We build handling robots and sell them through system integrators to car plants and press shops.
Their customers want a large floor-standing six-axis robot arm for heavy parts and tools, with a simple clamp gripper to start with.

1. Volume: 1,500 a year.
2. Payload: 150 kg in any attitude, tool included, its centre of mass up to 300 mm out from the tool flange and 100 mm to the side.
3. Reach: 2.8 m from the base axis to the wrist centre.
4. Speed: 100 deg/s on axes 1 to 3, 120 deg/s on 4 and 5, 190 deg/s on 6.
5. The base axis turns 180 degrees each way.
6. Repeatability: 0.1 mm.
7. Mass with gripper: 2,500 kg at most. It is lifted in one piece.
8. Parked height: 2.5 m at most. The base, with its sockets, fits in 1.1 x 1.1 m.
9. Tool flange: ISO 9409-1-125-6-M10.
10. The gripper holds parts of up to 25 kg, 15 to 50 mm thick, and keeps its hold if the air fails.
11. Our existing cabinet feeds six 400 V motors and gives 24 V; the shop gives air at 6 bar. Everything plugs in at the base. No homing after a power cut.
12. With the power off, every axis holds its load. A fitter can free each axis by hand, but nobody can do so by accident (ISO 10218-1).
13. If the control fails, the end stops of axes 1 to 3 catch the loaded arm from full speed.
14. Surroundings: dust, oil mist and weld spatter, indoors.
15. An integrator's fitter can exchange the wrist on site as one unit.
16. We machine, weld, paint and assemble in house. Outside we have foundries, forges, moulders, sheet metal and spring shops, gear cutters, platers, electronics assemblers and the usual bearing and drive suppliers.

**Design reasoning**

**What the loads ask**

1. **Wrist.** The payload's centre lies at most 0.3 m beyond the flange and 0.1 m aside. With the flange 0.2 m from the wrist centre, that is 0.51 m. 150 x 9.81 x 0.51 = 750 N m, which axes 4 and 5 must hold continuously. Axis 6 sees 150 x 9.81 x 0.1 = 147 N m.

2. **Accuracy.** 0.1 mm at 2.8 m is 7 seconds of arc. Play between a resolver and the tool adds to it, so pins are pressed, most bearings preloaded and gear play set at assembly.

**Where the elbow's drive sits**

3. **Parallel link.** A drive at the elbow is the simple layout. Its reducer alone weighs 60 kg, and would load axis 2 with 60 x 9.81 x 1.05 = 620 N m. I put both drives at the shoulder, facing each other in the frame's cheeks. One turns the 1,050 mm lower arm. The other turns a 420 mm crank, whose rod moves the upper arm. The crank's tail carries two counterweights for the forearm.

4. **Elbow swing of 65 degrees up and 61 down.** Towards the upper end the rod's lever shrinks to 420 x cos 65 = 177 mm. At the peak of 11,000 N m the rod then carries 62 kN. Its net section of about 1,900 mm2 bears 33 MPa. With the elbow fully open, the wrist centre lies 2,560 mm from the shoulder; the shoulder's offset of 240 mm makes 2.80 m.

**Carrying the arm's weight**

5. **Springs for axis 2.** Two spring cans pull between the cheeks, 245 mm above the shoulder, and the elbow. Nested springs give about 45 N/mm and 5.3 kN of preload. After 252 mm they pull 16.5 kN each, or 2 x 16.5 x 0.242 = 8.0 kN m about axis 2. A weight 0.6 m behind the shoulder would need 8,000 / (9.81 x 0.6) = 1,360 kg, and take the robot past 3 t. The lower pin, 50 mm thick, bears 16.5 kN x 56 mm / 12,200 mm3 = 76 MPa at its lug.

**Six drives from three motor sizes**

6. Each motor has a brake and a resolver.

| Axis | Motor, N m | Ratio | Rated at the axis, N m | Motor rpm |
|---|---|---|---|---|
| 1 | 25 | 180 | 3,100 | 3,010 |
| 2, 3 | 25 | 185 | 3,700 | 3,080 |
| 4 | 16 | 54 | 820 | 1,080 |
| 5 | 16 | 65.6 | 800 | 1,310 |
| 6 | 8 | 81 | 490 | 2,570 |

Axes 2 and 3 each hold an estimated 2,900 N m at worst, axis 3 with the payload at the flange. Its centre lies up to 0.31 m further out, which adds 460 N m, so axis 3 needs about 3,360 N m.

7. **Shoulder joints.** Nine M16 on a 208 mm circle hold each output. The peak asks 11,000 / 0.104 / 9 = 11.8 kN of each, against about 19 kN of friction at 130 kN of preload.

**A turning base with an open middle**

8. A cable loop outside the base would sweep the floor area and catch spatter. A hollow reducer leaves a 90 mm way up the middle instead. The frame turns on a crossed roller bearing, 350 x 540 mm. A rigid tie between reducer and base would make the two bearings fight. A steel hat, 1.9 mm thick, joins them: it gives along the axis and is stiff in torsion. At the rim of the reducer's output it bears 7,800 N m / (2 pi x 135² x 1.9) = 36 MPa.

9. A fixed stop would cost about 8 degrees each way. The stop pin swings 26 degrees, which wins them back.

**Play in forearm and wrist**

10. Axis 4 has two spur stages. Its countershaft sits in eccentric cups on one hexagon bar, so a lever outside sets the play with the case shut. The forearm's own shaft is hollow for the wrist's cables.

11. Long concentric shafts could drive the wrist from behind the elbow, but they would fill that hollow. Motor 5 is screwed into the wrist's neck instead and reaches back into the forearm; motor 6 lies in the tilting housing. A gearhead, a bevel pair and three spur gears drive axis 5; an eccentric idler pin and an eccentric bush set the spur gears' play, and a shim sets the bevel pair's.

**Ends of travel, safety and supply**

12. Elastomer dampers on the frame stop axis 2 at both ends and axis 3 with the forearm raised. The counterweights or the upper arm's lever meet dampers on the lower arm at the elbow's limits, so the rod isn't bent. With the forearm lowered the limit is 61 degrees: the dampers' stroke of 38 mm, at a lever of 632 mm, takes another 3.4, and somewhat past 65 the counterweights would strike the spring cans.

13. Six release buttons lie 4.7 mm deep in wells of 13 mm. If the cabinet is dead, a 24 V battery case of 2 A h feeds them: it comes with the robot, hangs charged beside it, and takes the place of the cabinet's plug in the power socket. A cell keeps the turn counts. The motors' power and resolver sockets have different threads, so they can't be swapped.

14. The arm's cables run in a 50 mm hose between the cheeks, then inside the lower arm. The gripper's hoses run outside the wrist from a coil on the forearm.

15. Two cylinders clamp with 960 N. A 25 kg part needs a mean friction of 245 / (2 x 960) = 0.13. Swung at full speed 3.3 m out, it adds 25 x 3.3 x 1.75² = 250 N sideways and needs 0.18, which oily parts may not give. Larger cylinders are needed, their force worked out for oil; jaws and rail must bear it. Two of 50 mm bore would give 2,360 N and need only 0.07, but would raise the stress at the aluminium jaw post's welds from about 20 to 50 MPa, too much at every grip, so a stronger jaw has to be worked out first. A check valve holds the closing chambers.

**Making**

- Base, frame, arms, crank, rod, wrist and tilt housing: ductile iron, sand cast, with 3 mm of stock on milled faces. At 1,500 a year patterns are worth having, and cores give the hollow sections.
- Counterweights: cast steel, as our foundry pours no iron this thick.
- Motor housings, caps, covers and gripper bracket: aluminium A356, sand cast. The shoulder motors' housings have three bores ground in one holding, because their shafts are keyed straight into the reducers.
- Shafts and pins: mostly 42CrMo4, turned. Gears: 16MnCr5, hobbed and case hardened.
- Flat steel plates and gripper plates: laser cut. Spring cans: welded.
- Bought: reducers, gearhead, bevel pair, motor kits, brakes, resolvers, bearings, seals, dampers, cylinders, valve and battery case.

**Assembly and service**

1. Build the six motors on the bench.
2. Fit reducer, bearing and steel hat to the frame; set it on the base.
3. Join crank and lower arm, lower them between the cheeks, and fit both reducers and motors.
4. Build the upper arm, set its play, hang it in the elbow and press in the rod's pins.
5. Fit the counterweights, then the wrist, shimmed and set.
6. Hang the spring cans with the arm upright. Two M12 screws in each head hold the springs back, also when a can is exchanged.
7. Fit harness, connector plate and gripper.

**Check against the brief**

Not yet in the model that follows: larger gripper cylinders with a stronger jaw, the lifting frame, the dampers of axis 1, the sleeve on the gripper's hoses, the cables' loop in the forearm and the room for a screw head at motor 1's cap. All of them hold up its release. The battery case isn't among the model's pieces either: it is ordered apart and packed with each robot.

- Payload: met on static torque at axes 4 to 6 (at axis 5, 750 N m and about 15 for the tilting head's own weight, of 800). Axes 2 and 3, at 2,900 and 3,360 of 3,700 N m, rest on estimates, which have to be worked out again from the parts' weights. Gear life is to be tested: the wrist pinion's flanks bear an estimated 1,050 MPa before load factors.
- Reach: met, 2.80 m, with nothing to spare.
- Speeds: to be tested at the motor speeds above.
- Base turn: to be tested once axis 1 has its dampers. By the nominal sizes about 1 mm is left between pin and block at 180 degrees, but the block's sides and the pin's pocket stay as cast.
- Repeatability: to be tested. The rod's spherical bearings keep a little clearance, and the gearhead has 3 arcmin of play. The wrist's two spur meshes are drawn with 0.03 mm each: where their load changes sides, that is 0.06 x 510 / 82.5 = 0.37 mm at the payload's centre. The play that each joint may have must be worked out before the test, and the gears set to it.
- Mass: 2,180 kg by estimate; to be weighed. Lifting: missed, as it isn't safe yet. Two stubs on the frame carry 10.7 kN each, at about 20 MPa in their tubes, but the parked robot's centre of mass lies above them, so it can tip over in the slings. A frame bolted to both stubs must bring the slings' hold above that centre; its height and the stubs' bending have to be worked out.
- Parked height: met, 2.25 of 2.5 m. Base: met, 0.97 x 0.92 of 1.1 x 1.1 m.
- Flange: met, with six M10 on 125 mm, an 80 mm recess and a 10 mm dowel hole. Gripper: opening met, 10 to 60 mm; hold missed on oily parts at full speed, and to be tested with the larger cylinders. If the air fails, the check valve keeps the jaws shut; for how long, a leak test must show.
- Supply and homing: provided for; the cell's life is to be tested.
- Holding: met; axis 4 comes closest, where the brake holds 25 x 54 = 1,350 N m against the payload's 750. Release: met. The buttons need the cabinet's 24 V service supply, and with the cabinet dead a trapped person couldn't be freed without the battery case. The six brakes take 4.5 A in all, so one of the three large ones takes 4.5 / 3 = 1.5 A at most, and 2 A h hold it free for over an hour.
- End stops: on axes 2 and 3 to be tested, with estimates of 1,470 and 2,240 J, one axis moving at a time, against at least 1,550 and 2,480 J. A motor that still drives at 3,700 N m would add 3,700 x 0.04 / 0.27 = 550 J at axis 2's rear damper, so either the drives must be sure to be off by then, or larger dampers are needed. With the forearm lowered and the lower arm fully forward, only the elbow's dampers act on axis 3; they are spent at 61 + 3.4 = 64.4 degrees, before the counterweights reach the spring cans. Missed on axis 1: the payload alone, 3.3 m out, brings ½ x 150 x (3.3 x 1.75)² = 2,500 J to a bare steel pin, which will bend. Dampers must take that blow, sized for arm and rotor too; the pin and the room left for 180 degrees have to be worked out.
- Surroundings: every gear room is sealed; to be tested. The gripper's hoses lie open to spatter and need a sleeve, which isn't in the model yet.
- Wrist exchange: to be tested. Eight M12 hold it, but the plugs behind motor 5 come within reach only when the wrist is drawn out about 0.2 m, so the cables need that much slack. As drawn they run straight through the forearm; a loop has to be laid there first.

Still open: in the last quarter of the stroke of the frame's dampers under the counterweights, a screw head of the link grazes motor 1's cap by about 0.5 mm. A flatter head or a recess in the cap must clear it before release.

A trade-off I accept: with the forearm lowered the elbow swings 4 degrees less than with it raised, which keeps the counterweights off the spring cans. Motor 6's seat leaves 1.5 mm of iron beside its M4 threads.

design.py (build123d, millimetres) builds the pieces and their assembly, and ends with product, the parts list, where each made piece names the folder of its shop programs. Its other words: bodies: what moves as one, the first standing still; joins: how the copies of a body hold; joints: a tree, each at 0 in the pose drawn; stops: copies that meet at the end of a range; loops: pins that close a linkage; couples: gears, screws, belts and cables; followers: pushed along until they touch; springs: their two ends; cables: drawn only; order: each copy with the way it comes from, and how far; show: about six seconds of the product at work; stands: false if it is held, hung or bolted down; mounted: what a wall, door or bench holds; pushed: stays until it is moved on; yearly: how many are made in a year; spec: the ratings, loads, sizes and flows of such a product; drives: what moves each axis; tools: tool points with their payload; tolerances: datums, sizes and fits that matter, by piece. Part 1 of 7:

FILE: design.py
"""Six-axis industrial robot with a parallel link: 2.8 m reach, 150 kg payload, with a clamp gripper."""

import math
from functools import cache
from typing import NamedTuple

from build123d import *


X, Y, Z = Vector(1, 0, 0), Vector(0, 1, 0), Vector(0, 0, 1)  # the robot's left, its rear, up
ORIGIN, HOME = Vector(0, 0, 0), Location()
SIDES = (-1, 1)


# ============================================================ kinds of size


class Seat(NamedTuple):
    """A milled ring whose floor lies at each spot. fit names the wall that locates something: "bore" or "spigot"; a "groove" is plunged into a spigot."""
    name: str
    spots: list
    way: Vector
    outer: float
    inner: float
    height: float
    fit: str = ""


class Flat(NamedTuple):
    """A milled rectangle whose floor lies at the spot. It is open at both ends of its length, or of its width (crosswise), unless its corners are round."""
    name: str
    spot: Vector
    way: Vector
    length: float
    width: float
    height: float
    corner: float = 0
    crosswise: bool = False


class Holes(NamedTuple):
    """Holes that enter at the spots; way points out of the metal. kind: "drill", "tap", "ream" or "sink" (flat floor)."""
    name: str
    spots: list
    way: Vector
    d: float
    depth: float
    kind: str = "drill"
    fine: float = 0
    countersink: float = 0
    through: float = 0  # how far a tap drill goes on

    @property
    def pitch(self):
        return self.fine or PITCH[self.d]

    @property
    def drill(self):
        return round(self.d - self.pitch + 0.01, 1) if self.kind == "tap" else self.d

    @property
    def drilled(self):
        return (self.through or self.depth + 3 * self.pitch) if self.kind == "tap" else self.depth


class Turned(NamedTuple):
    """A piece round z: the (diameter, z) corners of its outside and its bore, from the low end up. A third size rounds that corner."""
    outside: list
    inside: list = ()
    chamfer: float = 0.5


class Ring(NamedTuple):
    """A bearing, seal or washer."""
    bore: float
    outside: float
    width: float


class ORing(NamedTuple):
    """It lies in a spigot's groove at z, and is squeezed by a fifth against the bore."""
    bore: float
    cord: float
    z: float

    @property
    def groove(self):
        """Diameter, from, to; the ring fills 85% of it at most."""
        half = (self.cord + 0.5) / 2
        return self.bore - 1.6 * self.cord, self.z - half, self.z + half

    def grooved(self, spigot):
        """The two steps of a spigot that end with the groove."""
        floor, start, end = self.groove
        return (spigot, start), (floor, end)


class Gear(NamedTuple):
    module: float
    teeth: int
    shift: float = 0
    backlash: float = 0.1  # off each tooth

    @property
    def radius(self):
        return self.module * self.teeth / 2

    @property
    def tip(self):
        return 2 * (self.radius + self.module * (1 + self.shift))

    @property
    def root(self):
        return 2 * (self.radius - self.module * (1.25 - self.shift))


class Clip(NamedTuple):
    """A rubber-lined band with one foot. reach, end: from the bundle's middle to its screw, and to the end of its foot."""
    bundle: float
    width: float
    band: float
    liner: float
    reach: float
    end: float
    screw: tuple

    @property
    def height(self):
        return self.bundle / 2 + self.liner + self.band


class Damper(NamedTuple):
    """A barrel of elastomer on one stud. It takes up its joules within its stroke, at about twice the mean force."""
    diameter: float
    height: float
    stroke: float
    joules: float

    @property
    def end(self):
        return round(0.75 * self.diameter)


class Motor(NamedTuple):
    """One size of servomotor. Its mounting face lies at z = 0 and its shaft's nose points to -z."""
    stator: float
    rotor: float
    stack: float
    winding: float
    rotor_seat: float
    bearing: Ring
    seal: Ring
    nose: float
    nose_length: float
    brake: float
    brake_length: float
    brake_seat: float
    brake_circle: float
    screw: int
    cap_circle: float
    shield: float
    shield_pilot: float
    shield_circle: float
    shield_screw: int

    @property
    def stack_start(self):
        return MOTOR_BEARING_Z + self.bearing.width + MOTOR_SHOULDER

    @property
    def stack_end(self):
        return self.stack_start + self.stack

    @property
    def shield_start(self):
        return self.stack_end + self.winding + WINDING_GAP

    @property
    def shield_face(self):
        return self.shield_start + SHIELD_SPIGOT

    @property
    def rear_bearing(self):
        return self.stack_end + MOTOR_SHOULDER

    @property
    def back(self):
        return self.rear_bearing + self.bearing.width + SHIELD_LIP

    @property
    def brake_end(self):
        return self.back + self.brake_length


def steps(start, *lengths):
    """Corners of a stepped shaft or bore from (diameter, end) cylinders and (diameter, diameter, end) cones."""
    corners = []
    for *diameters, end in lengths:
        corners += [c for c in ((diameters[0], start), (diameters[-1], end)) if c not in corners[-1:]]
        start = end
    return corners


def on(point, way):
    """The plane through a point that faces along way."""
    way = Vector(way).normalized()
    return Plane(point, x_dir=Y if abs(way.X) > 0.999 else X - way * way.X, z_dir=way)


def at(point, way=Z, turn=0):
    return Location(on(point, way)) * Rot(0, 0, turn)


def aimed(point, way, y_way):
    """The place at a point whose z and y lie along two ways."""
    return Location(Plane(point, x_dir=y_way.cross(way), z_dir=way))


def polar(radius, angle):
    return radius * math.cos(math.radians(angle)), radius * math.sin(math.radians(angle))


def bolt_circle(centre, way, diameter, count, start=0):
    return [on(centre, way).from_local_coords(polar(diameter / 2, start + 360 * k / count)) for k in range(count)]


def moved(spots, by):
    """Spots shifted by a vector, or carried to a place."""
    return [(by * Pos(spot)).position if isinstance(by, Location) else spot + by for spot in spots]


def both_sides(*corners):
    """A symmetric outline from the corners of its right half, counter-clockwise."""
    return [*corners, *((-x, *rest) for x, *rest in reversed(corners) if x)]


def meshed(driven, turn, other, direction):
    """The angle at which a gear meshes with one that stands at turn, and from which it lies in that direction."""
    return direction + 180 - (180 - (direction - turn) * driven.teeth) / other.teeth


# ============================================================ axes

SHOULDER_OFFSET, SHOULDER_HEIGHT = 240, 800
LOWER_ARM = 1050
ELBOW_OFFSET = 225
FOREARM = 1520
FLANGE_REACH = 200
CRANK = 420
SHOULDER = Vector(0, -SHOULDER_OFFSET, SHOULDER_HEIGHT)
ELBOW = SHOULDER + Z * LOWER_ARM
TUBE = ELBOW + Z * ELBOW_OFFSET
WRIST = TUBE - Y * FOREARM
TOOL = WRIST - Z * FLANGE_REACH
TILT_POSE = 90

# ============================================================ shop sizes

STOCK = 3  # left on cast faces that are machined
DRAFT, LEAST_DRAFT, EDGE, FILLET = 1.5, 1, 6, 10  # of cast walls, outside edges and inside corners
LEAD_IN = 0.8
PLAY, WIDE_PLAY = 0.04, 0.2  # off a pilot or a sliding shaft, and round large rings and reducers, which line themselves up before their screws are drawn
MILLED_PLAY, PIN_PLAY = 0.12, 0.08  # off a pilot, and off a pin, whose fit is milled and so scatters more
GRIP, TIGHT, SNUG = 0.03, 0.02, 0.01  # interference of a pressed hub, of a roller bearing's pressed ring, and of a ball bearing's (k5)
CUP_GRIP = 0.08  # keeps a taper bearing's cup tight in a seat that is milled, not bored
BOND, SLIP = 0.05, 0.02  # glue lines, on the diameter; the thin one is that of a ground seat which slides together by hand
SET_BACKLASH, ECCENTRIC = 0.015, 0.3  # off each tooth of the wrist's gears, whose play is set on the bench; the throw of the eccentrics that set it
PRESSURE_ANGLE = 20
DRILL_POINT = 0.3  # of the diameter
TOOLING_HOLE, WELL = 9, (15, 6)  # for the screws that hold a casting on the mill, and their heads
COLLAR = 5
PITCH = {3: 0.5, 4: 0.7, 5: 0.8, 6: 1, 8: 1.25, 10: 1.5, 12: 1.75, 16: 2, 20: 2.5}
CLEAR = {3: 3.4, 4: 4.5, 5: 5.5, 6: 6.6, 8: 9, 10: 11, 12: 13.5, 16: 17.5, 20: 22}
SINK = {4: 8, 5: 10, 6: 11, 8: 15, 10: 18, 12: 20, 16: 26, 20: 33}
HEAD = {3: 5.5, 4: 7, 5: 8.5, 6: 10, 8: 13, 10: 16, 12: 18, 16: 24, 20: 30}  # ISO 4762
HEX_KEY = {3: 2.5, 4: 3, 5: 4, 6: 5, 8: 6, 10: 8, 12: 10, 16: 14, 20: 17}
PLUG, PLUG_PITCH, PLUG_LENGTH = 14, 1.5, 10  # DIN 906 oil plug; every gear room has one to fill it and one to let the old grease or oil out
NIPPLE, NIPPLE_HEAD = (6, 6.5, 1), (7, 3)  # DIN 3405 flush grease nipple: thread, its length, what stands out of it; across flats, height
COUNTERSUNK = {4: (12, 8.96, 2.5), 5: (20, 11.2, 3)}  # ISO 10642: length, head, key
SYNC_MARK = (4, 2)  # diameter, depth; the two marks of an axis stand side by side in the calibration pose, where the resolver's turn count is set
BUSH_WALL, SPANNER_HOLE = 5, (3, 5)

CLIP = Clip(50, 15, 1, 1.8, 35, 43, (6, 12))  # its foot is long, so that a driver gets at the screw
COUPLING_CLIP, HOSE_CLIP = Clip(15, 12, 0.8, 1.2, 15, 20, (5, 10)), Clip(12, 12, 0.8, 1.2, 14, 19, (5, 10))
# Each stop of axes 2 and 3 is a pair of dampers or one large one, meant to bring the loaded arm and its motor's rotor to rest from full speed; axis 1 has no dampers yet
DAMPER, LARGE_DAMPER, DAMPER_STUD = Damper(80, 69, 32, 830), Damper(98, 86, 40, 1550), (16, 20)  # axis 2
WEIGHT_DAMPER, BUFFER, STRIKER_PLATE = Damper(90, 80, 38, 1240), Damper(116, 101, 48, 2950), 12  # axis 3 and the elbow; the plate bridges the lever's fork


def lean(height, draft=DRAFT):
    return height * math.tan(math.radians(draft))


def clip_holes(size, *clips):
    """A clip's place lies under its bundle, which runs along y; the screw stands on +x."""
    return [Holes("cable clip", moved([X * size.reach], clip), Plane(clip).z_dir, *size.screw, "tap") for clip in clips]


def damper_seat(size, spot, way, angle, pivot=ORIGIN):
    """The place of the damper that a spot of a face meets, once that face has swung by an angle about x; way points out of the face."""
    return at(pivot + (spot + way * size.height).rotate(Axis.X, angle), -way.rotate(Axis.X, angle))


def stud_holes(seats, through=0):
    return [Holes("damper stud", [seat.position], Plane(seat).z_dir, DAMPER_STUD[0], DAMPER_STUD[1] + 4, "tap", through=through) for seat in seats]


def plug_holes(name, spot, way, through=0):
    return Holes(name, [spot], way, PLUG, PLUG_LENGTH + 7, "tap", PLUG_PITCH, through=through)


def nipple_hole(centre, way, radius, seat):
    """From a boss of that radius through to the bearing seat of that diameter in it."""
    return Holes("grease nipple", [centre + way * radius], way, NIPPLE[0], NIPPLE[1] + 2, "tap", through=radius - seat / 2 + 1)


def sync_mark(spot, way):
    return Holes("sync mark", [spot], way, *SYNC_MARK)


def eccentric_bush(bearing, length):
    """It is turned in its seat until the gears' play is right, and stays so by retaining compound."""
    return Turned(steps(0, (bearing.outside + 2 * BUSH_WALL - BOND, length)), steps(0, (bearing.outside - 3, length)))


def eccentric_bush_cuts(bearing, length):
    return [Seat("bearing seat", [Vector(0, ECCENTRIC, -1)], Z, bearing.outside - TIGHT, bearing.outside - 6, length + 1, "bore"),
            Holes("spanner holes", bolt_circle(Vector(0, ECCENTRIC / 2, length), Z, bearing.outside + BUSH_WALL, 4, 45), Z, *SPANNER_HOLE)]


# ============================================================ motors

BALL_6202, BALL_6204, BALL_6205 = Ring(15, 35, 11), Ring(20, 47, 14), Ring(25, 52, 15)
MAIN = Motor(stator=200, rotor=140, stack=45, winding=11, rotor_seat=40, bearing=BALL_6205, seal=Ring(25, 40, 7), nose=24, nose_length=50,
             brake=148, brake_length=34, brake_seat=22, brake_circle=130, screw=6, cap_circle=217, shield=230, shield_pilot=205, shield_circle=214, shield_screw=5)  # axes 1 to 3
MID = Motor(stator=115, rotor=76, stack=85, winding=11, rotor_seat=32, bearing=BALL_6204, seal=Ring(20, 35, 7), nose=19, nose_length=30,
            brake=103, brake_length=34, brake_seat=17, brake_circle=88, screw=5, cap_circle=134, shield=150, shield_pilot=120, shield_circle=134, shield_screw=5)  # axes 4 and 5
SMALL = Motor(stator=85, rotor=54, stack=80, winding=9, rotor_seat=24, bearing=BALL_6202, seal=Ring(15, 30, 7), nose=14, nose_length=30,
              brake=76, brake_length=32, brake_seat=13, brake_circle=65, screw=4, cap_circle=116, shield=105, shield_pilot=87, shield_circle=94, shield_screw=4)  # axis 6
MOTOR_SEAL_Z, MOTOR_BEARING_Z, MOTOR_SHOULDER, PILOT_LENGTH = 1, 9, 4, 4
WINDING_GAP, AIR_GAP, STATOR_RIM = 2, 0.7, 3
SHIELD_LIP, SHIELD_RIM, BEARING_BOSS = 3, 2.5, 6
SHIELD_SPIGOT, SHIELD_FLATS = 3, {MID: 130}  # the end shield is piloted in the housing, and four screws through its flange carry the brake's torque
BRAKE_COLLAR = (2, 2.5)  # on the end shield; it centres the brake, and so the resolver's stator: wall, height
WAVE, WAVE_RIM = 0.8, 9  # the wave washer that holds the shaft against its rear bearing: as fitted; outside less bore
GASKET, GASKET_GAP = 1.5, 1  # closed-cell foam, which the cap squeezes until it stands on the end shield
PILOT_RING, PILOT_RING_Z = 1.5, -1.4
BRAKE_DISC, BRAKE_FLAT, BRAKE_GRIP = 7, 0.1, {6: 27, 5: 28, 4: 24}  # disc width, depth of the flat as a share of the shaft, length under the screw heads
RESOLVER, RESOLVER_ROTOR = Ring(29, 52, 15), Ring(10, 28, 15)  # size 21
KEY = {MAIN: (8, 7, 32), SMALL: (5, 5, 20)}  # DIN 6885 A
KEY_END, KEY_DEPTH = 4, {12: 5, 10: 5, 8: 4, 6: 3.5, 5: 3}  # from the shaft's end; of the seat in the shaft
CROSS_PIN, CROSS_PIN_LENGTH, CROSS_PIN_Z, SPRING_PIN = 6, 30, -15, (1.2, 1.3, 0.72)  # spring pin: wall, taper, slot
CAP_ROOM, CAP_ROOF = {MAIN: 12, MID: 14, SMALL: 22}, 7
CAP_GRIP = {MAIN: 33, MID: 48, SMALL: 50}  # under the screw heads
CAP_SCREW, BRAKE_SCREW = {MAIN: 55, MID: 65, SMALL: 60}, {MAIN: 35, MID: 35, SMALL: 30}
MOTOR_RATING = {MAIN: (25, 14, 50), MID: (16, 8, 25), SMALL: (8, 4, 12)}  # N m, A, the brake's N m
SOCKET_PITCH, SOCKET_HEIGHT = 1.5, 20
SOCKETS = {"Large motor socket": (25, Ring(18, 34, SOCKET_HEIGHT)), "Motor socket": (20, Ring(14, 27, SOCKET_HEIGHT)), "Resolver socket": (16, Ring(10, 22, SOCKET_HEIGHT))}  # thread, body
SOCKET_SPOTS = {MAIN: ((72, -40), (72, 40)), MID: ((0, -41), (0, 41)), SMALL: ((-42, -17), (-42, 17))}  # power, resolver; motor 6 has its two on a plate behind motor 5
SOCKET_PLATE, SOCKET_SPACER, SOCKET_PLATE_SCREWS = 6.35, Ring(5.3, 9, 30), [(-51, -36), (-51, 36)]
LEAD_SPOT, LEAD_HOLE, LEAD_BUSH = {MAIN: (76, -42), MID: (0, -43), SMALL: (32, 0)}, 10, Ring(7.4, 10.4, 7)  # where the stator's leads pass the end shield


def cap_top(motor):
    return motor.brake_end + CAP_ROOM[motor] + CAP_ROOF


def cap_spots(motor, z):
    return bolt_circle(Z * z, Z, motor.cap_circle, 4, 45)


def brake_spots(motor, z):
    return bolt_circle(Z * z, Z, motor.brake_circle, 3, 90)


def shield_spots(motor, z):
    return bolt_circle(Z * z, Z, motor.shield_circle, 4, 60)


def socket_names(motor):
    """No power plug fits a resolver's socket."""
    return "Large motor socket" if motor == MAIN else "Motor socket", "Resolver socket"


def socket_holes(motor, z, depth):
    return [Holes("sockets", [Vector(*spot, z)], Z, SOCKETS[name][0], depth + 3, "tap", SOCKET_PITCH) for name, spot in zip(socket_names(motor), SOCKET_SPOTS[motor])]


def motor_seats(motor, face, z=0, recess=0):
    """What is machined in a housing whose front wall stands at z. The end shield lies on its rear face, or in a recess of it."""
    centre = lambda height: [Z * (z + height)]
    room, rear, floor = motor.stator - 2 * STATOR_RIM - 1, motor.back - GASKET_GAP if recess else motor.shield_face, motor.shield_start - 0.5
    return [
        Seat("rear face", centre(rear), Z, face, room, STOCK + 1 + GASKET_GAP),
        *([Seat("end shield's recess", centre(motor.shield_face), Z, recess, room, rear - motor.shield_face)] if recess else []),
        Seat("end shield seat", centre(floor), Z, motor.shield_pilot, room, motor.shield_face - floor, "bore"),
        Seat("stator seat", centre(motor.stack_start), Z, motor.stator + BOND, room, floor - motor.stack_start, "bore"),
        Seat("bearing boss", centre(MOTOR_BEARING_Z + motor.bearing.width), Z, motor.bearing.outside + 2 * BEARING_BOSS + 6, motor.seal.outside - 2 * STOCK, STOCK + 1),
        Seat("bearing seat", centre(MOTOR_BEARING_Z - WAVE), Z, motor.bearing.outside, motor.seal.outside - 2 * STOCK, motor.bearing.width + WAVE, "bore"),
        Seat("seal seat", centre(MOTOR_BEARING_Z + 1), -Z, motor.seal.outside, motor.seal.outside - 2 * STOCK, MOTOR_BEARING_Z + 1 + PILOT_LENGTH, "bore"),
        Holes("end shield screws", shield_spots(motor, z + motor.shield_face), Z, motor.shield_screw, COUNTERSUNK[motor.shield_screw][0] - 1, "tap"),
        Holes("cap screws", cap_spots(motor, z + (motor.shield_face if motor.cap_circle < motor.shield else rear)), Z, motor.screw, 3 * motor.screw, "tap"),
    ]


def pilot_groove(o_ring):
    floor, start, end = o_ring.groove
    return Seat("groove for the O-ring", [Z * end], -Z, o_ring.bore + 1, floor, end - start, "groove")


def wave_washer(motor):
    return Ring(motor.bearing.outside - WAVE_RIM, motor.bearing.outside - 0.5, WAVE)


def gasket_holes(motor):
    """(diameter, centres)"""
    cables = [(TILT_CABLE_HOLE, [X * TILT_CABLE_X]), (TILT_EARTH_ROOM, [X * (TILT_EARTH_X - 4)])] if motor == SMALL else []
    return [(motor.stator + 2 * SHIELD_RIM + 0.4, [ORIGIN]), (CLEAR[motor.screw], cap_spots(motor, 0)), *cables]


def cap_cuts(motor, face):
    return [
        Seat("joint face", [Z * motor.back], -Z, face, motor.stator - 3 * STATOR_RIM, STOCK + 1),
        Holes("screw heads", cap_spots(motor, cap_top(motor)), Z, SINK[motor.screw], cap_top(motor) - motor.back - CAP_GRIP[motor], "sink"),
        Holes("screw holes", cap_spots(motor, motor.back + CAP_GRIP[motor]), Z, CLEAR[motor.screw], CAP_GRIP[motor] + 1),
        *([sync_mark(Vector(TILT_CABLE_X, 0, cap_top(motor)), Z)] if motor == SMALL else socket_holes(motor, cap_top(motor), CAP_ROOF)),
        *([Holes("socket plate screws", [Vector(*spot, cap_top(motor)) for spot in SOCKET_PLATE_SCREWS], Z, 5, 16, "tap")] if motor == MID else []),
    ]


def motor_shaft(motor):
    bore = motor.bearing.bore + SNUG
    return Turned(steps(-motor.nose_length, (motor.nose, -1), (bore, MOTOR_BEARING_Z + motor.bearing.width), (motor.bearing.bore + 5, motor.stack_start),
                        (motor.rotor_seat - BOND, motor.stack_end), (motor.rotor_seat + 4, motor.stack_end + 2), (motor.bearing.bore + 5, motor.rear_bearing),
                        (bore, motor.back - 1), (motor.brake_seat, motor.brake_end - RESOLVER.width), (RESOLVER_ROTOR.bore + GRIP, motor.brake_end)), chamfer=0.4)


def key_middle(motor):
    return KEY_END + KEY[motor][2] / 2 - motor.nose_length


def key_seat(key, shaft, z):
    width, _, length = key
    return Flat("key seat", Vector(shaft / 2 - KEY_DEPTH[width], 0, z), X, width, length, KEY_DEPTH[width] + 1, width / 2)


def keyway_top(key, shaft):
    return shaft / 2 - KEY_DEPTH[key[0]] + key[1] + 0.3


def motor_shaft_cuts(motor):
    start, end, depth = motor.back, motor.brake_end - RESOLVER.width + 1, BRAKE_FLAT * motor.brake_seat
    flat = Flat("flat for the brake hub", Vector(motor.brake_seat / 2 - depth, 0, (start + end) / 2), X, 2 * motor.brake_seat, end - start, depth + 1)
    pin = Holes("cross pin", [Vector(motor.nose / 2, 0, CROSS_PIN_Z)], X, CROSS_PIN, motor.nose + 2)
    end_screw = [Holes("end screw", [-Z * motor.nose_length], -Z, 10, 18, "tap")] if motor == MAIN else []
    return [flat, key_seat(KEY[motor], motor.nose, key_middle(motor)) if motor in KEY else pin, *end_screw]


def end_shield(motor):
    outside, play, (wall, height) = motor.bearing.outside, PLAY if motor == MAIN else MILLED_PLAY, BRAKE_COLLAR
    pilot, spigot = motor.shield_pilot - play, motor.stator + 2 * SHIELD_RIM - play
    return Turned(steps(motor.rear_bearing, (outside + 2 * BEARING_BOSS, motor.shield_start), (pilot, motor.shield_face), (motor.shield, motor.back - GASKET_GAP), (spigot, motor.back),
                        (motor.brake + 2 * wall, motor.back + height)),
                  steps(motor.rear_bearing, (outside, motor.back - SHIELD_LIP), (outside - 7, motor.back), (motor.brake + PIN_PLAY, motor.back + height)))


def end_shield_cuts(motor):
    thick, top, screw = motor.back - motor.shield_start, motor.back - GASKET_GAP, motor.shield_screw
    flats = bolt_circle(Z * motor.shield_start, Z, SHIELD_FLATS[motor] + 14, 4) if motor in SHIELD_FLATS else []
    return [*(Flat("flat", spot, Z, *((90, 14) if k % 2 else (14, 90)), thick, crosswise=not k % 2) for k, spot in enumerate(flats)),
            Holes("brake screws", brake_spots(motor, motor.back), Z, motor.screw, thick + 2 * PITCH[motor.screw], "tap"),
            Holes("stator leads", [Vector(*LEAD_SPOT[motor], motor.back)], Z, LEAD_HOLE, thick + 1),
            Holes("housing screws", shield_spots(motor, top), Z, CLEAR[screw], thick, countersink=COUNTERSUNK[screw][1] + 0.1),
            *([Holes("cap screws", cap_spots(motor, top), Z, CLEAR[motor.screw], thick)] if motor.cap_circle < motor.shield else [])]


# Motor 1: a round housing with four ears
MOTOR1_RADIUS, MOTOR1_EAR, MOTOR1_CIRCLE, MOTOR1_EAR_HEIGHT, MOTOR1_PILOT = 117, 13, 252, 18, 110
MOTOR1_HOLES = bolt_circle(Z * MOTOR1_EAR_HEIGHT, Z, MOTOR1_CIRCLE, 4, 45)
MOTOR1_RING = ORing(MOTOR1_PILOT, PILOT_RING, PILOT_RING_Z)
MOTOR1_HOUSING_CUTS = [
    Seat("pilot's end", [-Z * PILOT_LENGTH], -Z, MOTOR1_PILOT + 10, 0, STOCK + 1),
    Seat("mounting face and pilot", [ORIGIN], -Z, MOTOR1_CIRCLE + 2 * MOTOR1_EAR + 4, MOTOR1_PILOT - MILLED_PLAY, PILOT_LENGTH, "spigot"),
    pilot_groove(MOTOR1_RING),
    *motor_seats(MAIN, 2 * MOTOR1_RADIUS + 16),
    Holes("flange screws", MOTOR1_HOLES, Z, CLEAR[10], MOTOR1_EAR_HEIGHT + STOCK + 1)]
MOTOR1_CAP_CUTS = cap_cuts(MAIN, 2 * MOTOR1_RADIUS + 16)

# Motors 2 and 3: the domed housings that close the shoulder reducers
DOME_FACE, DOME_RADIUS, DOME_WAIST, DOME_END, DOME_HEAD = -31, 191, 186, 160, 28
DOME_POCKET = (117, 146, 24)  # inner radius, outer radius, floor
DOME_WAIST_Z, DOME_ROOM_FLOOR, DOME_SCALLOP = 46, -PILOT_LENGTH, 26
DOME_CAP_PAD, DOME_CAP_CORNER, DOME_CAP_SHOULDER = 204, 45, (134, 130)  # shoulder: radius, z
DOME_CAP_GROOVE = 17
SHOULDER_CIRCLE, SHOULDER_SCREWS, SHOULDER_SPIGOT = 354, 12, 310
DOME_HOLES = bolt_circle(Z * DOME_HEAD, Z, SHOULDER_CIRCLE, SHOULDER_SCREWS, 15)
DOME_WASHER = Ring(13, 24, 2.5)  # ISO 7089
DOME_PORT = Vector(DOME_RADIUS, 0, -11)  # fresh grease goes in here, and drives the old out through the reducer
# The shaft is keyed straight into the reducer, so pilot, bearing seat and end shield seat run true to 0.01: ground in one holding, as the lathe can't swing the dome
DOME_CUTS = [
    Seat("flange", [Z * DOME_FACE], -Z, 2 * DOME_RADIUS + 4, SHOULDER_SPIGOT - 24, STOCK + 1),
    Seat("pilot", [Z * (DOME_FACE + 9)], -Z, SHOULDER_SPIGOT, SHOULDER_SPIGOT - 34, 9, "bore"),
    *motor_seats(MAIN, 2 * DOME_END + 16, recess=2 * DOME_POCKET[0] + 4),
    *(Holes("screw heads", bolt_circle(Z * (DOME_HEAD + STOCK + 1), Z, circle, SHOULDER_SCREWS, 15), Z, DOME_WASHER.outside + 1, STOCK + 1, "sink")
      for circle in (SHOULDER_CIRCLE, SHOULDER_CIRCLE + DOME_WASHER.outside)),
    Holes("flange screws", DOME_HOLES, Z, CLEAR[12], DOME_HEAD - DOME_FACE + STOCK + 1),
    plug_holes("grease plug", DOME_PORT, X), Holes("grease way", [DOME_PORT], X, 8, 50)]
DOME_CAP_CUTS = cap_cuts(MAIN, 2 * DOME_END + 16)

# Motors 4 and 5: a square body behind a round flange
MID_FLATS, MID_CORNERS, MID_FLANGE, MID_FLANGE_HEIGHT, MID_CIRCLE, MID_PILOT = 135, 155, 168, 12, 151, 134
MID_CAP = (131, 151)  # across flats and corners
MID_HOLES = bolt_circle(Z * MID_FLANGE_HEIGHT, Z, MID_CIRCLE, 4)
MID_RING = ORing(MID_PILOT, PILOT_RING, PILOT_RING_Z)
MID_HOUSING_CUTS = [
    Seat("pilot's end", [-Z * PILOT_LENGTH], -Z, MID_PILOT + 10, 0, STOCK + 1),
    Seat("mounting face and pilot", [ORIGIN], -Z, MID_FLANGE + 4, MID_PILOT - MILLED_PLAY, PILOT_LENGTH, "spigot"),
    pilot_groove(MID_RING),
    *motor_seats(MID, MID_CORNERS + 14),
    Holes("flange screws", MID_HOLES, Z, CLEAR[8], MID_FLANGE_HEIGHT + STOCK + 1)]
MID_CAP_CUTS = cap_cuts(MID, MID_CORNERS + 14)
SOCKET_PLATE_CUTS = [*socket_holes(SMALL, SOCKET_PLATE, SOCKET_PLATE), Holes("screw holes", [Vector(*spot, SOCKET_PLATE) for spot in SOCKET_PLATE_SCREWS], Z, CLEAR[5], SOCKET_PLATE + 1)]

# ============================================================ base and axis 1

BASE_HEIGHT, BASE_RIM, BASE_CEILING, BASE_WALL, BASE_DRAFT = 190, 5, 158, 24, 3
BASE_RIB, BASE_RIB_END = 20, 440
BASE_PLAN = both_sides((240, -385, 50), (385, -130, 70), (385, 170, 70), (220, 400, 50))
FOOT, FOOT_HEIGHT, FOOT_PAD, FOOT_INSET = (116, 150, 18), 110, 76, 22  # width, length, corner
FLOOR_BOLTS = [Vector(side * x, y, 0) for side in SIDES for x, y in ((195, -425), (160, 440))]  # for M20
STOP_BLOCK, STOP_BLOCK_X, STOP_BLOCK_TOP = (130, 68, 22), -350, 280
STOP_RECESS, STOP_RECESS_Z, STOP_RECESS_DEPTH = (72, 50, 8), 226, 4  # in the block's front face
BOX, BOX_FACE, BOX_DEPTH, BOX_WINDOW = (250, 172), 445, 170, (190, 104, 12)
BOX_CENTRE = Vector(BOX_FACE, 140, 90)
NECK_SEAT, NECK_OUTSIDE, NECK_BORE, BASE_OPENING, BASE_UNDERSIDE = 185, 450, 360, 330, 152
MAIN_BEARING, MAIN_BEARING_Z, MAIN_BEARING_RACE = Ring(350, 540, 45), 275, 445
INNER_CIRCLE, INNER_SCREWS, OUTER_CIRCLE, OUTER_SCREWS = 385, 16, 505, 24
MEMBRANE, MEMBRANE_BRIM, MEMBRANE_CROWN, MEMBRANE_WALL, MEMBRANE_BEND = 1.9, 440, 245, (162, 169), 9  # stiff in torsion, it gives along the axis
NECK_TOP = MAIN_BEARING_Z - MEMBRANE
PLATE, PLATE_THICKNESS = (224, 134, 8), 3.04
PLATE_SCREWS = [(u, v) for u in (-104, 0, 104) for v in (-60, 60)]
BASE_TAPS = (0.18, 0.55)  # places of the transport threads along the front corner faces
BASE_TAP_Z, FLOOR_BOLT_HOLE = 130, 24
BASE_NOTCH, BASE_NOTCH_DEPTH, BASE_NOTCH_PITCH, BASE_NOTCHES = (38, 60, 14), 14, 95, 5  # cast into the front edge of the top; width, length, corner
BASE_CLIP = at(Vector(*polar(255, 18), BASE_CEILING), -Z, 252)
BASE_DRAIN_Z, BASE_DRAIN_WAY = 50, Y.rotate(Axis.X, BASE_DRAFT)  # a hose falls from reducer 1 to this plug in the rear wall
BASE_DRAIN = Vector(60, BASE_PLAN[3][1] - lean(BASE_DRAIN_Z - BASE_RIM, BASE_DRAFT), BASE_DRAIN_Z)
DRAIN_HEXAGON, DRAIN_TAIL, DRAIN_HOSE = (17, 6), (12, 20, 9), 18  # of its two nipples: across flats, height; diameter, length, bore
BASE_TOOLING = bolt_circle(Z * BASE_HEIGHT, Z, 524, 4)
GUIDE_SLEEVE = (35, 12)  # seats in the two rear feet, which put the robot back in its place
RING_DOWEL, RING_DOWEL_LENGTH = 12, 36  # two centre the main bearing on the neck ring, one sets the neck ring on the base


def inner_ring_spots(z):
    return bolt_circle(Z * z, Z, INNER_CIRCLE, INNER_SCREWS)


def ring_dowels(z, way, count=2):
    return Holes("dowels", bolt_circle(Z * z, Z, INNER_CIRCLE, count, 180 / INNER_SCREWS), way, RING_DOWEL, RING_DOWEL_LENGTH / 2 + 1, "ream")


def transport_threads(side):
    start, end = (Vector(side * x, y, BASE_TAP_Z) for x, y, _ in BASE_PLAN[:2])
    way = (end - start).normalized().cross(Z) * side
    return Holes("transport threads", [start + (end - start) * t for t in BASE_TAPS], way, 20, BASE_WALL + 16, "tap")


BASE_CUTS = [
    Seat("feet", FLOOR_BOLTS, -Z, FOOT_PAD + 6, 0, STOCK + 1),
    Seat("guide sleeves", [bolt + Z * GUIDE_SLEEVE[1] for bolt in FLOOR_BOLTS if bolt.Y > 0], -Z, GUIDE_SLEEVE[0], FLOOR_BOLT_HOLE - 4, GUIDE_SLEEVE[1], "bore"),
    Seat("seat of the bearing's screws", [Z * BASE_UNDERSIDE], -Z, INNER_CIRCLE + 36, BASE_OPENING - 10, STOCK + 1),
    Seat("top pad", [Z * (BASE_HEIGHT + 1)], Z, NECK_OUTSIDE + 36, BASE_OPENING - 10, STOCK + 1),
    Seat("seat of the neck ring", [Z * NECK_SEAT], Z, NECK_OUTSIDE, BASE_OPENING - 10, BASE_HEIGHT + 1 - NECK_SEAT, "bore"),
    Flat("top of the stop block", Vector(STOP_BLOCK_X, 0, STOP_BLOCK_TOP), Z, STOP_BLOCK[0] + 20, STOP_BLOCK[1] + 20, STOCK + 1),
    Seat("floor bolt heads", moved(FLOOR_BOLTS, Z * (FOOT_HEIGHT - 2)), Z, 44, 0, STOCK),
    Holes("tooling holes", BASE_TOOLING, Z, TOOLING_HOLE, BASE_HEIGHT - BASE_CEILING + 2),
    Holes("bearing screws", inner_ring_spots(NECK_SEAT), Z, CLEAR[12], NECK_SEAT - BASE_UNDERSIDE + 2),
    Holes("plate screws", [on(BOX_CENTRE, X).from_local_coords(spot) for spot in PLATE_SCREWS], X, 5, 12, "tap"),
    ring_dowels(NECK_SEAT, Z, 1), sync_mark(Vector(STOP_BLOCK_X + STOP_BLOCK[0] / 2 - 14, 0, STOP_BLOCK_TOP), Z),
    Holes("drain plug", [BASE_DRAIN], BASE_DRAIN_WAY, PLUG, BASE_WALL + 4, "tap", PLUG_PITCH),
    *clip_holes(CLIP, BASE_CLIP), *(transport_threads(side) for side in SIDES)]
NECK_CUTS = [
    Seat("underside", [Z * NECK_SEAT], -Z, NECK_OUTSIDE + 14, NECK_BORE - 8, STOCK + 1),
    Seat("pilot", [Z * (NECK_SEAT + 8)], -Z, NECK_OUTSIDE + 28, NECK_OUTSIDE - WIDE_PLAY, 8, "spigot"),
    Seat("top", [Z * NECK_TOP], Z, NECK_OUTSIDE + 14, NECK_BORE - 8, STOCK + 1),
    Holes("bearing screws", inner_ring_spots(NECK_TOP), Z, WELL[0], NECK_TOP - NECK_SEAT + 2),
    ring_dowels(NECK_TOP, Z), ring_dowels(NECK_SEAT, -Z, 1)]

# Reducer 1, hollow, with the centre gear on top
R1_BODY, R1_OUTPUT, R1_BORE, R1_FLANGE, R1_PILOT = 296, 270, 106, 400, 352
R1_BOTTOM, R1_FLANGE_Z, R1_PILOT_TOP, R1_TOP = 255, (335, 357), 380, 405
R1_CIRCLE, R1_SCREWS, R1_OUTPUT_CIRCLE, R1_OUTPUT_SCREWS, R1_RATIO = 378, 16, 220, 12, 35
CENTRE_GEAR, CENTRE_GEAR_Z, CENTRE_GEAR_HUB = Gear(2.5, 134), (415, 440), 140
PINION1, PINION1_Z = Gear(2.5, 26), (-57, -28, -4)  # teeth and hub, along the motor
MOTOR1_ANGLE, MOTOR1_Z = 154, 470
MOTOR1 = Vector(*polar(CENTRE_GEAR.radius + PINION1.radius, MOTOR1_ANGLE), MOTOR1_Z)
# No pinion is pressed onto a finished motor: each slides on until it stands on the shaft's end, and retaining compound takes up its play
PINION1_WEB, PINION1_WASHER = 20, Ring(10.5, 28, 4)  # the bore of the web that the end screw draws against the shaft; DIN 6340
PINION1_BLANK = Turned(steps(PINION1_Z[0], (PINION1.tip, PINION1_Z[1]), (44, PINION1_Z[2])), steps(PINION1_Z[0], (PINION1_WEB, -MAIN.nose_length), (MAIN.nose + SLIP, PINION1_Z[2])))
CROWN = MEMBRANE_CROWN - MEMBRANE
TUBE_SEAL, GUIDE_CIRCLE, GUIDE_FLANGE = Ring(100, 120, 12), 128, 8
R1_RING, TUBE_RING = ORing(R1_PILOT, 3, R1_FLANGE_Z[1] + 7), ORing(R1_BORE, 3, MEMBRANE_CROWN + 10)
CABLE_TUBE = Turned(steps(CROWN - GUIDE_FLANGE, (144, CROWN), *TUBE_RING.grooved(R1_BORE - WIDE_PLAY), (R1_BORE - WIDE_PLAY, TUBE_RING.z + 8), (TUBE_SEAL.bore, 478)),
                    steps(CROWN - GUIDE_FLANGE, (90, 478)), 0.5)
CABLE_TUBE_CUTS = [Holes("flange screws", bolt_circle(Z * (CROWN - GUIDE_FLANGE), -Z, GUIDE_CIRCLE, 4), -Z, CLEAR[6], GUIDE_FLANGE + 1)]
R1_DRAIN = Vector(*polar(86, 45), MEMBRANE_CROWN)  # at the lowest place of the gear room
R1_THREADS = [plug_holes("drain nipple", R1_DRAIN, -Z, R1_TOP - MEMBRANE_CROWN),
              Holes("membrane screws", bolt_circle(Z * MEMBRANE_CROWN, -Z, R1_OUTPUT_CIRCLE, R1_OUTPUT_SCREWS), -Z, 16, 30, "tap"),
              Holes("cable tube screws", bolt_circle(Z * MEMBRANE_CROWN, -Z, GUIDE_CIRCLE, 4), -Z, 6, 16, "tap")]
MEMBRANE_CUTS = [
    Holes("centre", [Z * MEMBRANE_CROWN], Z, R1_BORE + 0.6, MEMBRANE + 1, "sink"),
    Holes("brim", inner_ring_spots(MAIN_BEARING_Z), Z, CLEAR[12], MEMBRANE + 1),
    Holes("dowels", ring_dowels(MAIN_BEARING_Z, Z).spots, Z, RING_DOWEL + 0.5, MEMBRANE + 1),
    Holes("drain nipple", [R1_DRAIN], Z, DRAIN_HEXAGON[0] + 8, MEMBRANE + 1),
    Holes("crown", bolt_circle(Z * MEMBRANE_CROWN, Z, R1_OUTPUT_CIRCLE, R1_OUTPUT_SCREWS), Z, CLEAR[16], MEMBRANE + 1),
    Holes("cable tube", bolt_circle(Z * MEMBRANE_CROWN, Z, GUIDE_CIRCLE, 4), Z, CLEAR[6], MEMBRANE + 1)]

# ============================================================ frame

FRAME_UNDERSIDE, FRAME_SKIRT, FRAME_PARTING, FRAME_DECK = MAIN_BEARING_Z + MAIN_BEARING.width, 345, 440, 467
TURNTABLE, SKIRT_RADIUS, FRAME_FRONT, NOSE = 556, 288, -462, (140, 30)  # nose: half width to its corners, their radius
FRAME_REAR = 194
FRAME_PLAN = both_sides((280, FRAME_FRONT, 24), (340, -40, 60), (340, 135, 30), (290, FRAME_REAR, 40))
FRAME_ROOM = both_sides((254, -412, 20), (316, -40, 40), (316, 320, 20))
FRAME_SHOULDER, FRAME_SIDE, FRAME_GATE = 640, 595, (115, 490, 36)  # the gate between the cheeks: half width, sill, corner
FRAME_ELEVATION = [(-500, 400), (300, 400), (300, FRAME_DECK), (160, FRAME_DECK, 14), (140, FRAME_SHOULDER, 10), (-38, FRAME_SHOULDER, 10),
                   (-50, FRAME_SIDE, 14), (-398, FRAME_SIDE, 14), (-412, FRAME_SHOULDER, 8), (-500, FRAME_SHOULDER)]
NOSE_TROUGH, NOSE_TROUGH_Y, NOSE_FLOOR = (136, 112, 30), -352, 375
CHEEK_RADIUS, CHEEK_FOOT, CHEEK_INSIDE, CHEEK_OUTSIDE, CHEEK_FACE = 196, (-446, -36), 160, 220, 215
BALANCER_LEVER, BALANCER_X, BALANCER_LUG, BALANCER_LUG_FACE = 245, 268, 48, 212
BALANCER_PIVOT = SHOULDER + Z * BALANCER_LEVER
CHEEK_BLEND = (105, 230, 50)  # into the lug: centre from the shoulder, radius
CHEEK_THREADS, CHEEK_THREADS_X = [(-Y).rotate(Axis.X, -angle) for angle in (0, 12, 24, 60)], -202  # for accessories, in the front rim of the right cheek
POCKET_FACE, POCKET_CENTRE, POCKET_PAD = 345, (50, 572), (170, 8)  # the pad's width and corner
POCKET_RIB = [(300, -210), (320, -210), (POCKET_FACE - 3, -130, 20), (POCKET_FACE - 3, -20), (300, -20)]  # blends the side wall into the pad
POCKET_TUBE, POCKET_LENGTH, POCKET_PLATE = (120, 110, 6, 12), 158, (140, 130, 12.7)  # width, height, wall, corner
POCKET_SCREWS = [(u * 32, v * 27) for u in SIDES for v in SIDES]
POCKET_WELL = (17, 8)  # in the two front threads, for the heads of the screws that hold the frame on the mill
STOP_PIVOT, STOP_LUG, STOP_LUG_LENGTH, STOP_SWING = Vector(362, 0, 392), (416, 68, 470), 170, 26  # lug: reach, half width, top
STOP_PIN, STOP_PIN_ENDS, STOP_AXLE, STOP_AXLE_LENGTH = 44, (-170, 20), 16, 100
STOP_PIN_BLANK = Turned(steps(STOP_PIN_ENDS[0], (STOP_PIN, STOP_PIN_ENDS[1])), chamfer=3)
STOP_PIN_CUTS = [Holes("axle", [X * STOP_PIN / 2], X, STOP_AXLE + 0.1, STOP_PIN + 2, "ream")]
STOP_POCKET, STOP_POCKET_TOP = (46, 96, 6), 428  # the pin swings in it
# Two dampers behind the front wall stop the lower arm, a large one on a post stops it backward, and two on the rear ramp stop the counterweights
ARM_LUG_X, ARM_LUG_FRONT, ARM_LUG_REAR, WEIGHT_SOLE = 155, -130, 119, -60
FRONT_DAMPERS, FRONT_POST, FRONT_NICHE = [at(Vector(side * 106, -394, 603)) for side in SIDES], (68, CHEEK_INSIDE, -424, 14), 100  # post: diameter; x, y and radius of its root in the front wall
REAR_DAMPER, REAR_POST, REAR_WEB = damper_seat(LARGE_DAMPER, Vector(135, ARM_LUG_REAR - lean(135), 270), Y, -72, SHOULDER), (78, 84), (26, 510)  # web: thickness, top
WEIGHT_DAMPERS = [damper_seat(WEIGHT_DAMPER, Vector(side * 100, 612, WEIGHT_SOLE), -Z, -28.2, SHOULDER) for side in SIDES]
RAMP_WIDTH = 440
DRAINS = [Vector(side * x, y, FRAME_DECK) for x, y in ((250, -330), (260, -230), (296, 95), (296, 135), (242, 176)) for side in SIDES]
GEAR_ROOM_TOP, PINION_ROOM = 446, (86, 394)  # diameter, floor
R1_LAND, RV_LAND, CORE_RELIEF = 12, 20, 2  # the reducers' seats are short, and the bores behind them stay as cast
SKIRT_WALL, GALLERY_Y, GALLERY_Z, GALLERY_END, GALLERY_RIB = 26, (-412, FRAME_REAR - 24), (PINION_ROOM[1], 438), 312, 18  # the hollow in the skirt; its floor drains into the gear room
FRAME_PLUG, FRAME_CLIP = Vector(20, 130, FRAME_DECK), at(Vector(-6, -230, FRAME_DECK))

# Shoulder reducers, along z from the output's face
EAR_INSIDE, EAR_FACE = 95, 140
RV_CASE, RV_FLANGE, RV_CARRIER, RV_SPIGOT, RV_SPIGOT_LENGTH = 328, 380, 270, 160, 5
RV_START, RV_FLANGE_Z, RV_CARRIER_END, RV_END, RV_RATIO = 20, (CHEEK_FACE - EAR_FACE, 97), 112, 120, 185
RV_CIRCLE, RV_GRIP, RV_INPUT = 208, 95, (42, 50)  # input gear: diameter, start
RV_POSTS = [post + offset for post in (90, 210, 330) for offset in (-20, 0, 20)]  # three screws in each of the carrier's posts
RV_RING = ORing(SHOULDER_SPIGOT, 3, RV_FLANGE_Z[1] + 4)
RV_OUTLET, RV_OUTLET_HOLE = 44, 20  # the old grease leaves in front of the axis on the output side; its plug is reached through a hole in arm or crank
RV_THREADS = [plug_holes("grease outlet", Vector(-RV_OUTLET, 0, -RV_SPIGOT_LENGTH), -Z, RV_CARRIER_END + RV_SPIGOT_LENGTH)]
MOTOR_X = EAR_FACE + RV_FLANGE_Z[1] - DOME_FACE


def carrier_spots(centre, way):
    return [on(centre, way).from_local_coords(polar(RV_CIRCLE / 2, angle)) for angle in RV_POSTS]


def outlet_hole(side, inside):
    floor = EAR_FACE - RV_SPIGOT_LENGTH - 1
    return Holes("grease outlet", [Vector(side * floor, -RV_OUTLET, 0)], X * side, RV_OUTLET_HOLE, floor - inside + 2)


def cheek_cuts(side):
    way = X * side
    pocket_screws = [on(Vector(side * POCKET_FACE, *POCKET_CENTRE), way).from_local_coords(spot) for spot in POCKET_SCREWS]
    return [
        Seat("reducer flange", [SHOULDER + way * CHEEK_FACE], way, RV_FLANGE + 4, RV_CASE - 22, 12),
        Seat("reducer seat", [SHOULDER + way * (CHEEK_FACE - RV_LAND - 2)], way, RV_CASE, RV_CASE - 28, RV_LAND + 2, "bore"),
        Seat("balancer pin's collar", [BALANCER_PIVOT + way * BALANCER_LUG_FACE], way, 70, 0, 6),
        Seat("balancer pin's pilot", [BALANCER_PIVOT + way * (BALANCER_LUG_FACE - 21)], way, 50, 0, 21, "bore"),
        Flat("pocket pad", Vector(side * POCKET_FACE, *POCKET_CENTRE), way, POCKET_PAD[0] + 10, POCKET_PLATE[1] + 20, 2 * STOCK),
        Holes("reducer screws", bolt_circle(SHOULDER + way * CHEEK_FACE, way, SHOULDER_CIRCLE, SHOULDER_SCREWS, 15), way, 12, 36, "tap", through=62),
        Holes("balancer pin", [BALANCER_PIVOT + way * (BALANCER_LUG_FACE - 21)], way, 24, 32, "tap", 2),
        Holes("wells", [spot for spot in pocket_screws if spot.Y < POCKET_CENTRE[0]], way, *POCKET_WELL),
        Holes("pocket screws", pocket_screws, way, 16, 36, "tap")]

FRAME_CUTS = [
    Seat("rim", [Z * (FRAME_UNDERSIDE - STOCK)], -Z, TURNTABLE + 4, MAIN_BEARING.outside - 12, STOCK + 1),
    Seat("seat of the main bearing", [Z * FRAME_UNDERSIDE], -Z, MAIN_BEARING.outside + WIDE_PLAY, R1_FLANGE - 4, STOCK, "bore"),
    Seat("relief over the inner ring", [Z * (FRAME_UNDERSIDE + 2)], -Z, MAIN_BEARING_RACE + 10, R1_FLANGE - 4, 2),
    Seat("flange of reducer 1", [Z * R1_FLANGE_Z[1]], -Z, R1_FLANGE + 4, R1_PILOT - 18, STOCK + 1),
    Seat("pilot of reducer 1", [Z * (R1_FLANGE_Z[1] + R1_LAND + 1)], -Z, R1_PILOT, R1_PILOT - 28, R1_LAND + 1, "bore"),
    Seat("face of motor 1", [MOTOR1], Z, MOTOR1_PILOT + 44, PINION_ROOM[0] - 10, STOCK + 1),
    Seat("pilot of motor 1", [MOTOR1 - Z * (PILOT_LENGTH + 1)], Z, MOTOR1_PILOT, PINION_ROOM[0] - 10, PILOT_LENGTH + 1, "bore"),
    Seat("ears of motor 1", moved(MOTOR1_HOLES, MOTOR1 - Z * MOTOR1_EAR_HEIGHT), Z, 2 * MOTOR1_EAR + 4, 0, STOCK + 1),
    Seat("seal of the cable tube", [Z * (FRAME_DECK - TUBE_SEAL.width)], Z, TUBE_SEAL.outside, TUBE_SEAL.bore - 10, TUBE_SEAL.width, "bore"),
    Holes("main bearing screws", bolt_circle(Z * FRAME_UNDERSIDE, -Z, OUTER_CIRCLE, OUTER_SCREWS), -Z, 12, 30, "tap"),
    Holes("screws of reducer 1", bolt_circle(Z * R1_FLANGE_Z[1], -Z, R1_CIRCLE, R1_SCREWS, 15), -Z, 12, 23, "tap"),
    Holes("screws of motor 1", moved(MOTOR1_HOLES, MOTOR1 - Z * MOTOR1_EAR_HEIGHT), Z, 10, 21, "tap"),
    Holes("drains", DRAINS, Z, TOOLING_HOLE, FRAME_DECK - FRAME_PARTING + 2),
    *stud_holes([*FRONT_DAMPERS, REAR_DAMPER, *WEIGHT_DAMPERS]),
    Holes("grease plug", [FRAME_PLUG], Z, PLUG, FRAME_DECK - GEAR_ROOM_TOP + 3, "tap", PLUG_PITCH),
    Holes("axle of the stop pin", [Vector(STOP_LUG[0], 0, STOP_PIVOT.Z)], X, STOP_AXLE, STOP_AXLE_LENGTH + 4, "ream"),
    sync_mark(Vector(-TURNTABLE / 2, 0, FRAME_UNDERSIDE + 10), -X), sync_mark(SHOULDER + Vector(-CHEEK_INSIDE - 10, CHEEK_RADIUS, 0), Y),
    *(Holes("accessory threads", [SHOULDER + X * CHEEK_THREADS_X + way * (CHEEK_RADIUS + STOCK)], way, 6, 8 + STOCK, "tap") for way in CHEEK_THREADS),
    *clip_holes(CLIP, FRAME_CLIP), *cheek_cuts(-1), *cheek_cuts(1)]

# ============================================================ lower arm, crank and rod: each about its lower pivot

ARM_ROWS = [(0, 124, -152, 150), (200, 121, -138, 126), (420, 117, -133, 116), (640, 115, -127, 110), (800, 116, -119, 102), (900, 122, -110, 94),
            (1050, 130, -70, 70)]  # z, half width, front, rear
ARM_CROWN, ARM_CORNER, ARM_WALL = 4, 26, 20  # the front and rear fall away from the middle by this angle
ARM_HUB, ARM_EAR, ARM_EAR_FACE = 175, 78, 138
ARM_ARCH, ARM_ARCH_CORNER, ARM_FRONT_TOP, ARM_FORK_CORNER, CRANK_ROOM = 105, 80, 905, 24, 143
ARM_BOSS, ARM_BOSS_Z, ARM_BOSS_FACE = 168, 540, -142
ARM_LUG_Z, ARM_LUGS = (180, 240), [(ARM_LUG_FRONT, -88, 240), (60, ARM_LUG_REAR, 312)]  # front, rear, top; the dampers of axis 2 meet them
ARM_LUG_WEB = (-132, -100, 110, 186)  # joins the front lugs to the hub: front, rear, from, to
SUPPORT_BEARING, SUPPORT_BEARING_RACE = Ring(250, 310, 25), 277
SUPPORT_SHIM = Ring(290, 309, 1)  # its thickness is chosen so that arm and crank lie between the two reducers without strain
SUPPORT_CLAMP, SUPPORT_CIRCLE, SUPPORT_SCREWS, SUPPORT_NIP = Ring(296, 340, 6.35), 326, 12, 0.3  # the outer ring stands proud of the hub, so that its clamp ring bears on it
ROD_DEPTH, FORK_INSIDE, FORK_FACE = 66, 29, 55  # the forks of crank and upper arm hold the rod
ELBOW_SWING, ELBOW_DROP = 65, 61  # with the forearm raised and lowered; the lower one lets the dampers be spent before the counterweights reach the balancers
WEIGHT_WIDTH = 190
WEIGHT_ELEVATION = [(562, WEIGHT_SOLE, 16), (660, WEIGHT_SOLE, 40), (765, -150, 30), (880, -110, 30), (920, 70, 30), (845, 179, 30), (562, -10, 18)]  # the long slope passes under the balancers
# The elbow's stops leave the rod unbent: one way the counterweights' slopes meet two dampers on the arm's back, the other way the upper arm's lever meets a buffer in it
WEIGHT_SLOPE, LEVER_END = [Vector(0, y, z) for y, z, _ in WEIGHT_ELEVATION[:-3:-1]], 56
SLOPE_WAY, ARM_DAMPER_X, ARM_DAMPER_BOSS = X.cross(WEIGHT_SLOPE[1] - WEIGHT_SLOPE[0]).normalized(), 118, (74, 82, 60)  # boss: width, height, y of its root
SLOPE_SPOT = WEIGHT_SLOPE[0] + (WEIGHT_SLOPE[1] - WEIGHT_SLOPE[0]) * 0.5 - SLOPE_WAY * lean(FORK_FACE + WEIGHT_WIDTH / 2 - ARM_DAMPER_X - WEIGHT_DAMPER.end / 2)
ARM_DAMPERS = [damper_seat(WEIGHT_DAMPER, SLOPE_SPOT + X * side * ARM_DAMPER_X, SLOPE_WAY, ELBOW_DROP) for side in SIDES]
LEVER_WAY = (-Z).rotate(Axis.X, -7.8)  # out of the lever's underside
LEVER_SPOT = Y * CRANK + LEVER_WAY * (LEVER_END - lean(FORK_INSIDE)) - X.cross(LEVER_WAY) * 58
ELBOW_BUFFER = damper_seat(BUFFER, LEVER_SPOT, LEVER_WAY, -ELBOW_SWING, Z * LOWER_ARM)
BUFFER_WALL, ARM_REAR_WALL = 26, (456, 730, 800)  # the rear wall leans forward as the buffer's seat: from, bend, to
ARM_MARK_X, ELBOW_NIPPLE_X, ELBOW_NIPPLE = 105, 128, Z.rotate(Axis.X, -22.5)  # the nipple stands between two of the cap's screws
ELBOW_BEARING, ELBOW_CUP, ELBOW_BEARING_X, ELBOW_SEAL = Ring(60, 110, 23.75), 19, 106, Ring(60, 80, 8)  # 30212
ELBOW_CAP_CIRCLE, ELBOW_CAP_SCREWS, ELBOW_CAP_FLANGE = 130, 8, 12
ARM_TOOLING = [(-40, 860), (40, 860)]
ARM_PAD, ARM_PAD_WIDTH = [(-125, 752, 2), (-102, 752), (-96, 868), (-118, 868, 2)], 88  # raised round the accessory threads: (y, z)
ARM_ACCESSORY = [Vector(x, ARM_PAD[0][0], z) for x in (30, 70) for z in (775, 845)]
ARM_LUG_THREADS = [Vector(side * 139, ARM_LUGS[0][0], sum(ARM_LUG_Z) / 2) for side in SIDES]


def inside_front_wall(row, x):
    """The place on the wall's inner face, half way between two rows."""
    low, high = (Vector(x, front + ARM_WALL, z) for z, _, front, _ in ARM_ROWS[row:row + 2])
    return at((low + high) / 2, (high - low).cross(X))


ARM_CLIPS = [inside_front_wall(1, -14), inside_front_wall(4, -14)]


def ear_cuts(side):
    way, elbow = X * side, Z * LOWER_ARM
    return [
        Seat("hub face", [way * (EAR_FACE - SUPPORT_NIP * (side > 0))], way, 2 * ARM_HUB + 4, SUPPORT_BEARING.outside - 36 if side > 0 else 0, STOCK + 1),
        Seat("ear face", [elbow + way * ARM_EAR_FACE], way, 2 * ARM_EAR + 4, 50, STOCK + 1),
        Seat("elbow bearing", [elbow + way * ELBOW_BEARING_X], way, ELBOW_BEARING.outside - CUP_GRIP, 50, ARM_EAR_FACE - ELBOW_BEARING_X, "bore"),
        Seat("elbow seal", [elbow + way * (EAR_INSIDE - 1)], way, ELBOW_SEAL.outside, 50, ELBOW_BEARING_X - EAR_INSIDE + 1, "bore"),
        Holes("cap screws", bolt_circle(elbow + way * ARM_EAR_FACE, way, ELBOW_CAP_CIRCLE, ELBOW_CAP_SCREWS), way, 8, 16, "tap"),
        nipple_hole(elbow + way * ELBOW_NIPPLE_X, ELBOW_NIPPLE, ARM_EAR - lean(ELBOW_NIPPLE_X), ELBOW_BEARING.outside),
        sync_mark(way * ARM_MARK_X + Y * (ARM_HUB - lean(ARM_MARK_X)), Y),
        Holes("tooling holes", [Vector(side * ARM_ROWS[0][1], *spot) for spot in ARM_TOOLING], way, TOOLING_HOLE, 36)]


SUPPORT_FLOOR, SUPPORT_MIDDLE = EAR_FACE - SUPPORT_BEARING.width - SUPPORT_SHIM.width, EAR_FACE - SUPPORT_BEARING.width / 2
SUPPORT_CLAMP_HOLES = Holes("screw holes", bolt_circle(Z * SUPPORT_CLAMP.width, Z, SUPPORT_CIRCLE, SUPPORT_SCREWS, 15), Z, CLEAR[6], SUPPORT_CLAMP.width + 1)
ARM_CUTS = [
    *ear_cuts(-1), *ear_cuts(1),
    Seat("pilot of reducer 2", [-X * (EAR_FACE - RV_SPIGOT_LENGTH - 1)], -X, RV_SPIGOT, 0, RV_SPIGOT_LENGTH + 1, "bore"),
    Seat("support bearing", [X * SUPPORT_FLOOR], X, SUPPORT_BEARING.outside - TIGHT, SUPPORT_BEARING.outside - 36, EAR_FACE - SUPPORT_NIP - SUPPORT_FLOOR, "bore"),
    Holes("clamp ring screws", bolt_circle(X * (EAR_FACE - SUPPORT_NIP), X, SUPPORT_CIRCLE, SUPPORT_SCREWS, 15), X, 6, 16, "tap"),
    nipple_hole(X * SUPPORT_MIDDLE, Y, ARM_HUB - lean(SUPPORT_MIDDLE), SUPPORT_BEARING.outside),
    *stud_holes(ARM_DAMPERS), *stud_holes([ELBOW_BUFFER], BUFFER_WALL + 4),
    Holes("screws of reducer 2", carrier_spots(-X * EAR_FACE, -X), -X, 16, EAR_FACE - EAR_INSIDE + 4, "tap"), outlet_hole(-1, EAR_INSIDE),
    Holes("accessory threads", ARM_ACCESSORY, -Y, 8, 38, "tap"), Holes("lug threads", ARM_LUG_THREADS, -Y, 12, 24, "tap"), *clip_holes(CLIP, *ARM_CLIPS)]

ROD_BEARING, ROD_BEARING_INNER, ROD_BALL = Ring(40, 62, 22), 38, 53  # spherical plain bearing with a wide inner ring
ROD_PIN_SEAT, LOCK_PLATE, LOCK_FLAT, LOCK_SCREWS = 50, (30, 64, 6.35), 19, [(-37, -20), (-37, 20)]
FORK_GRIP = 0.06  # pin and sleeve are pressed into the fork, whose two bores are ground in line, as any play here would lie behind the resolver
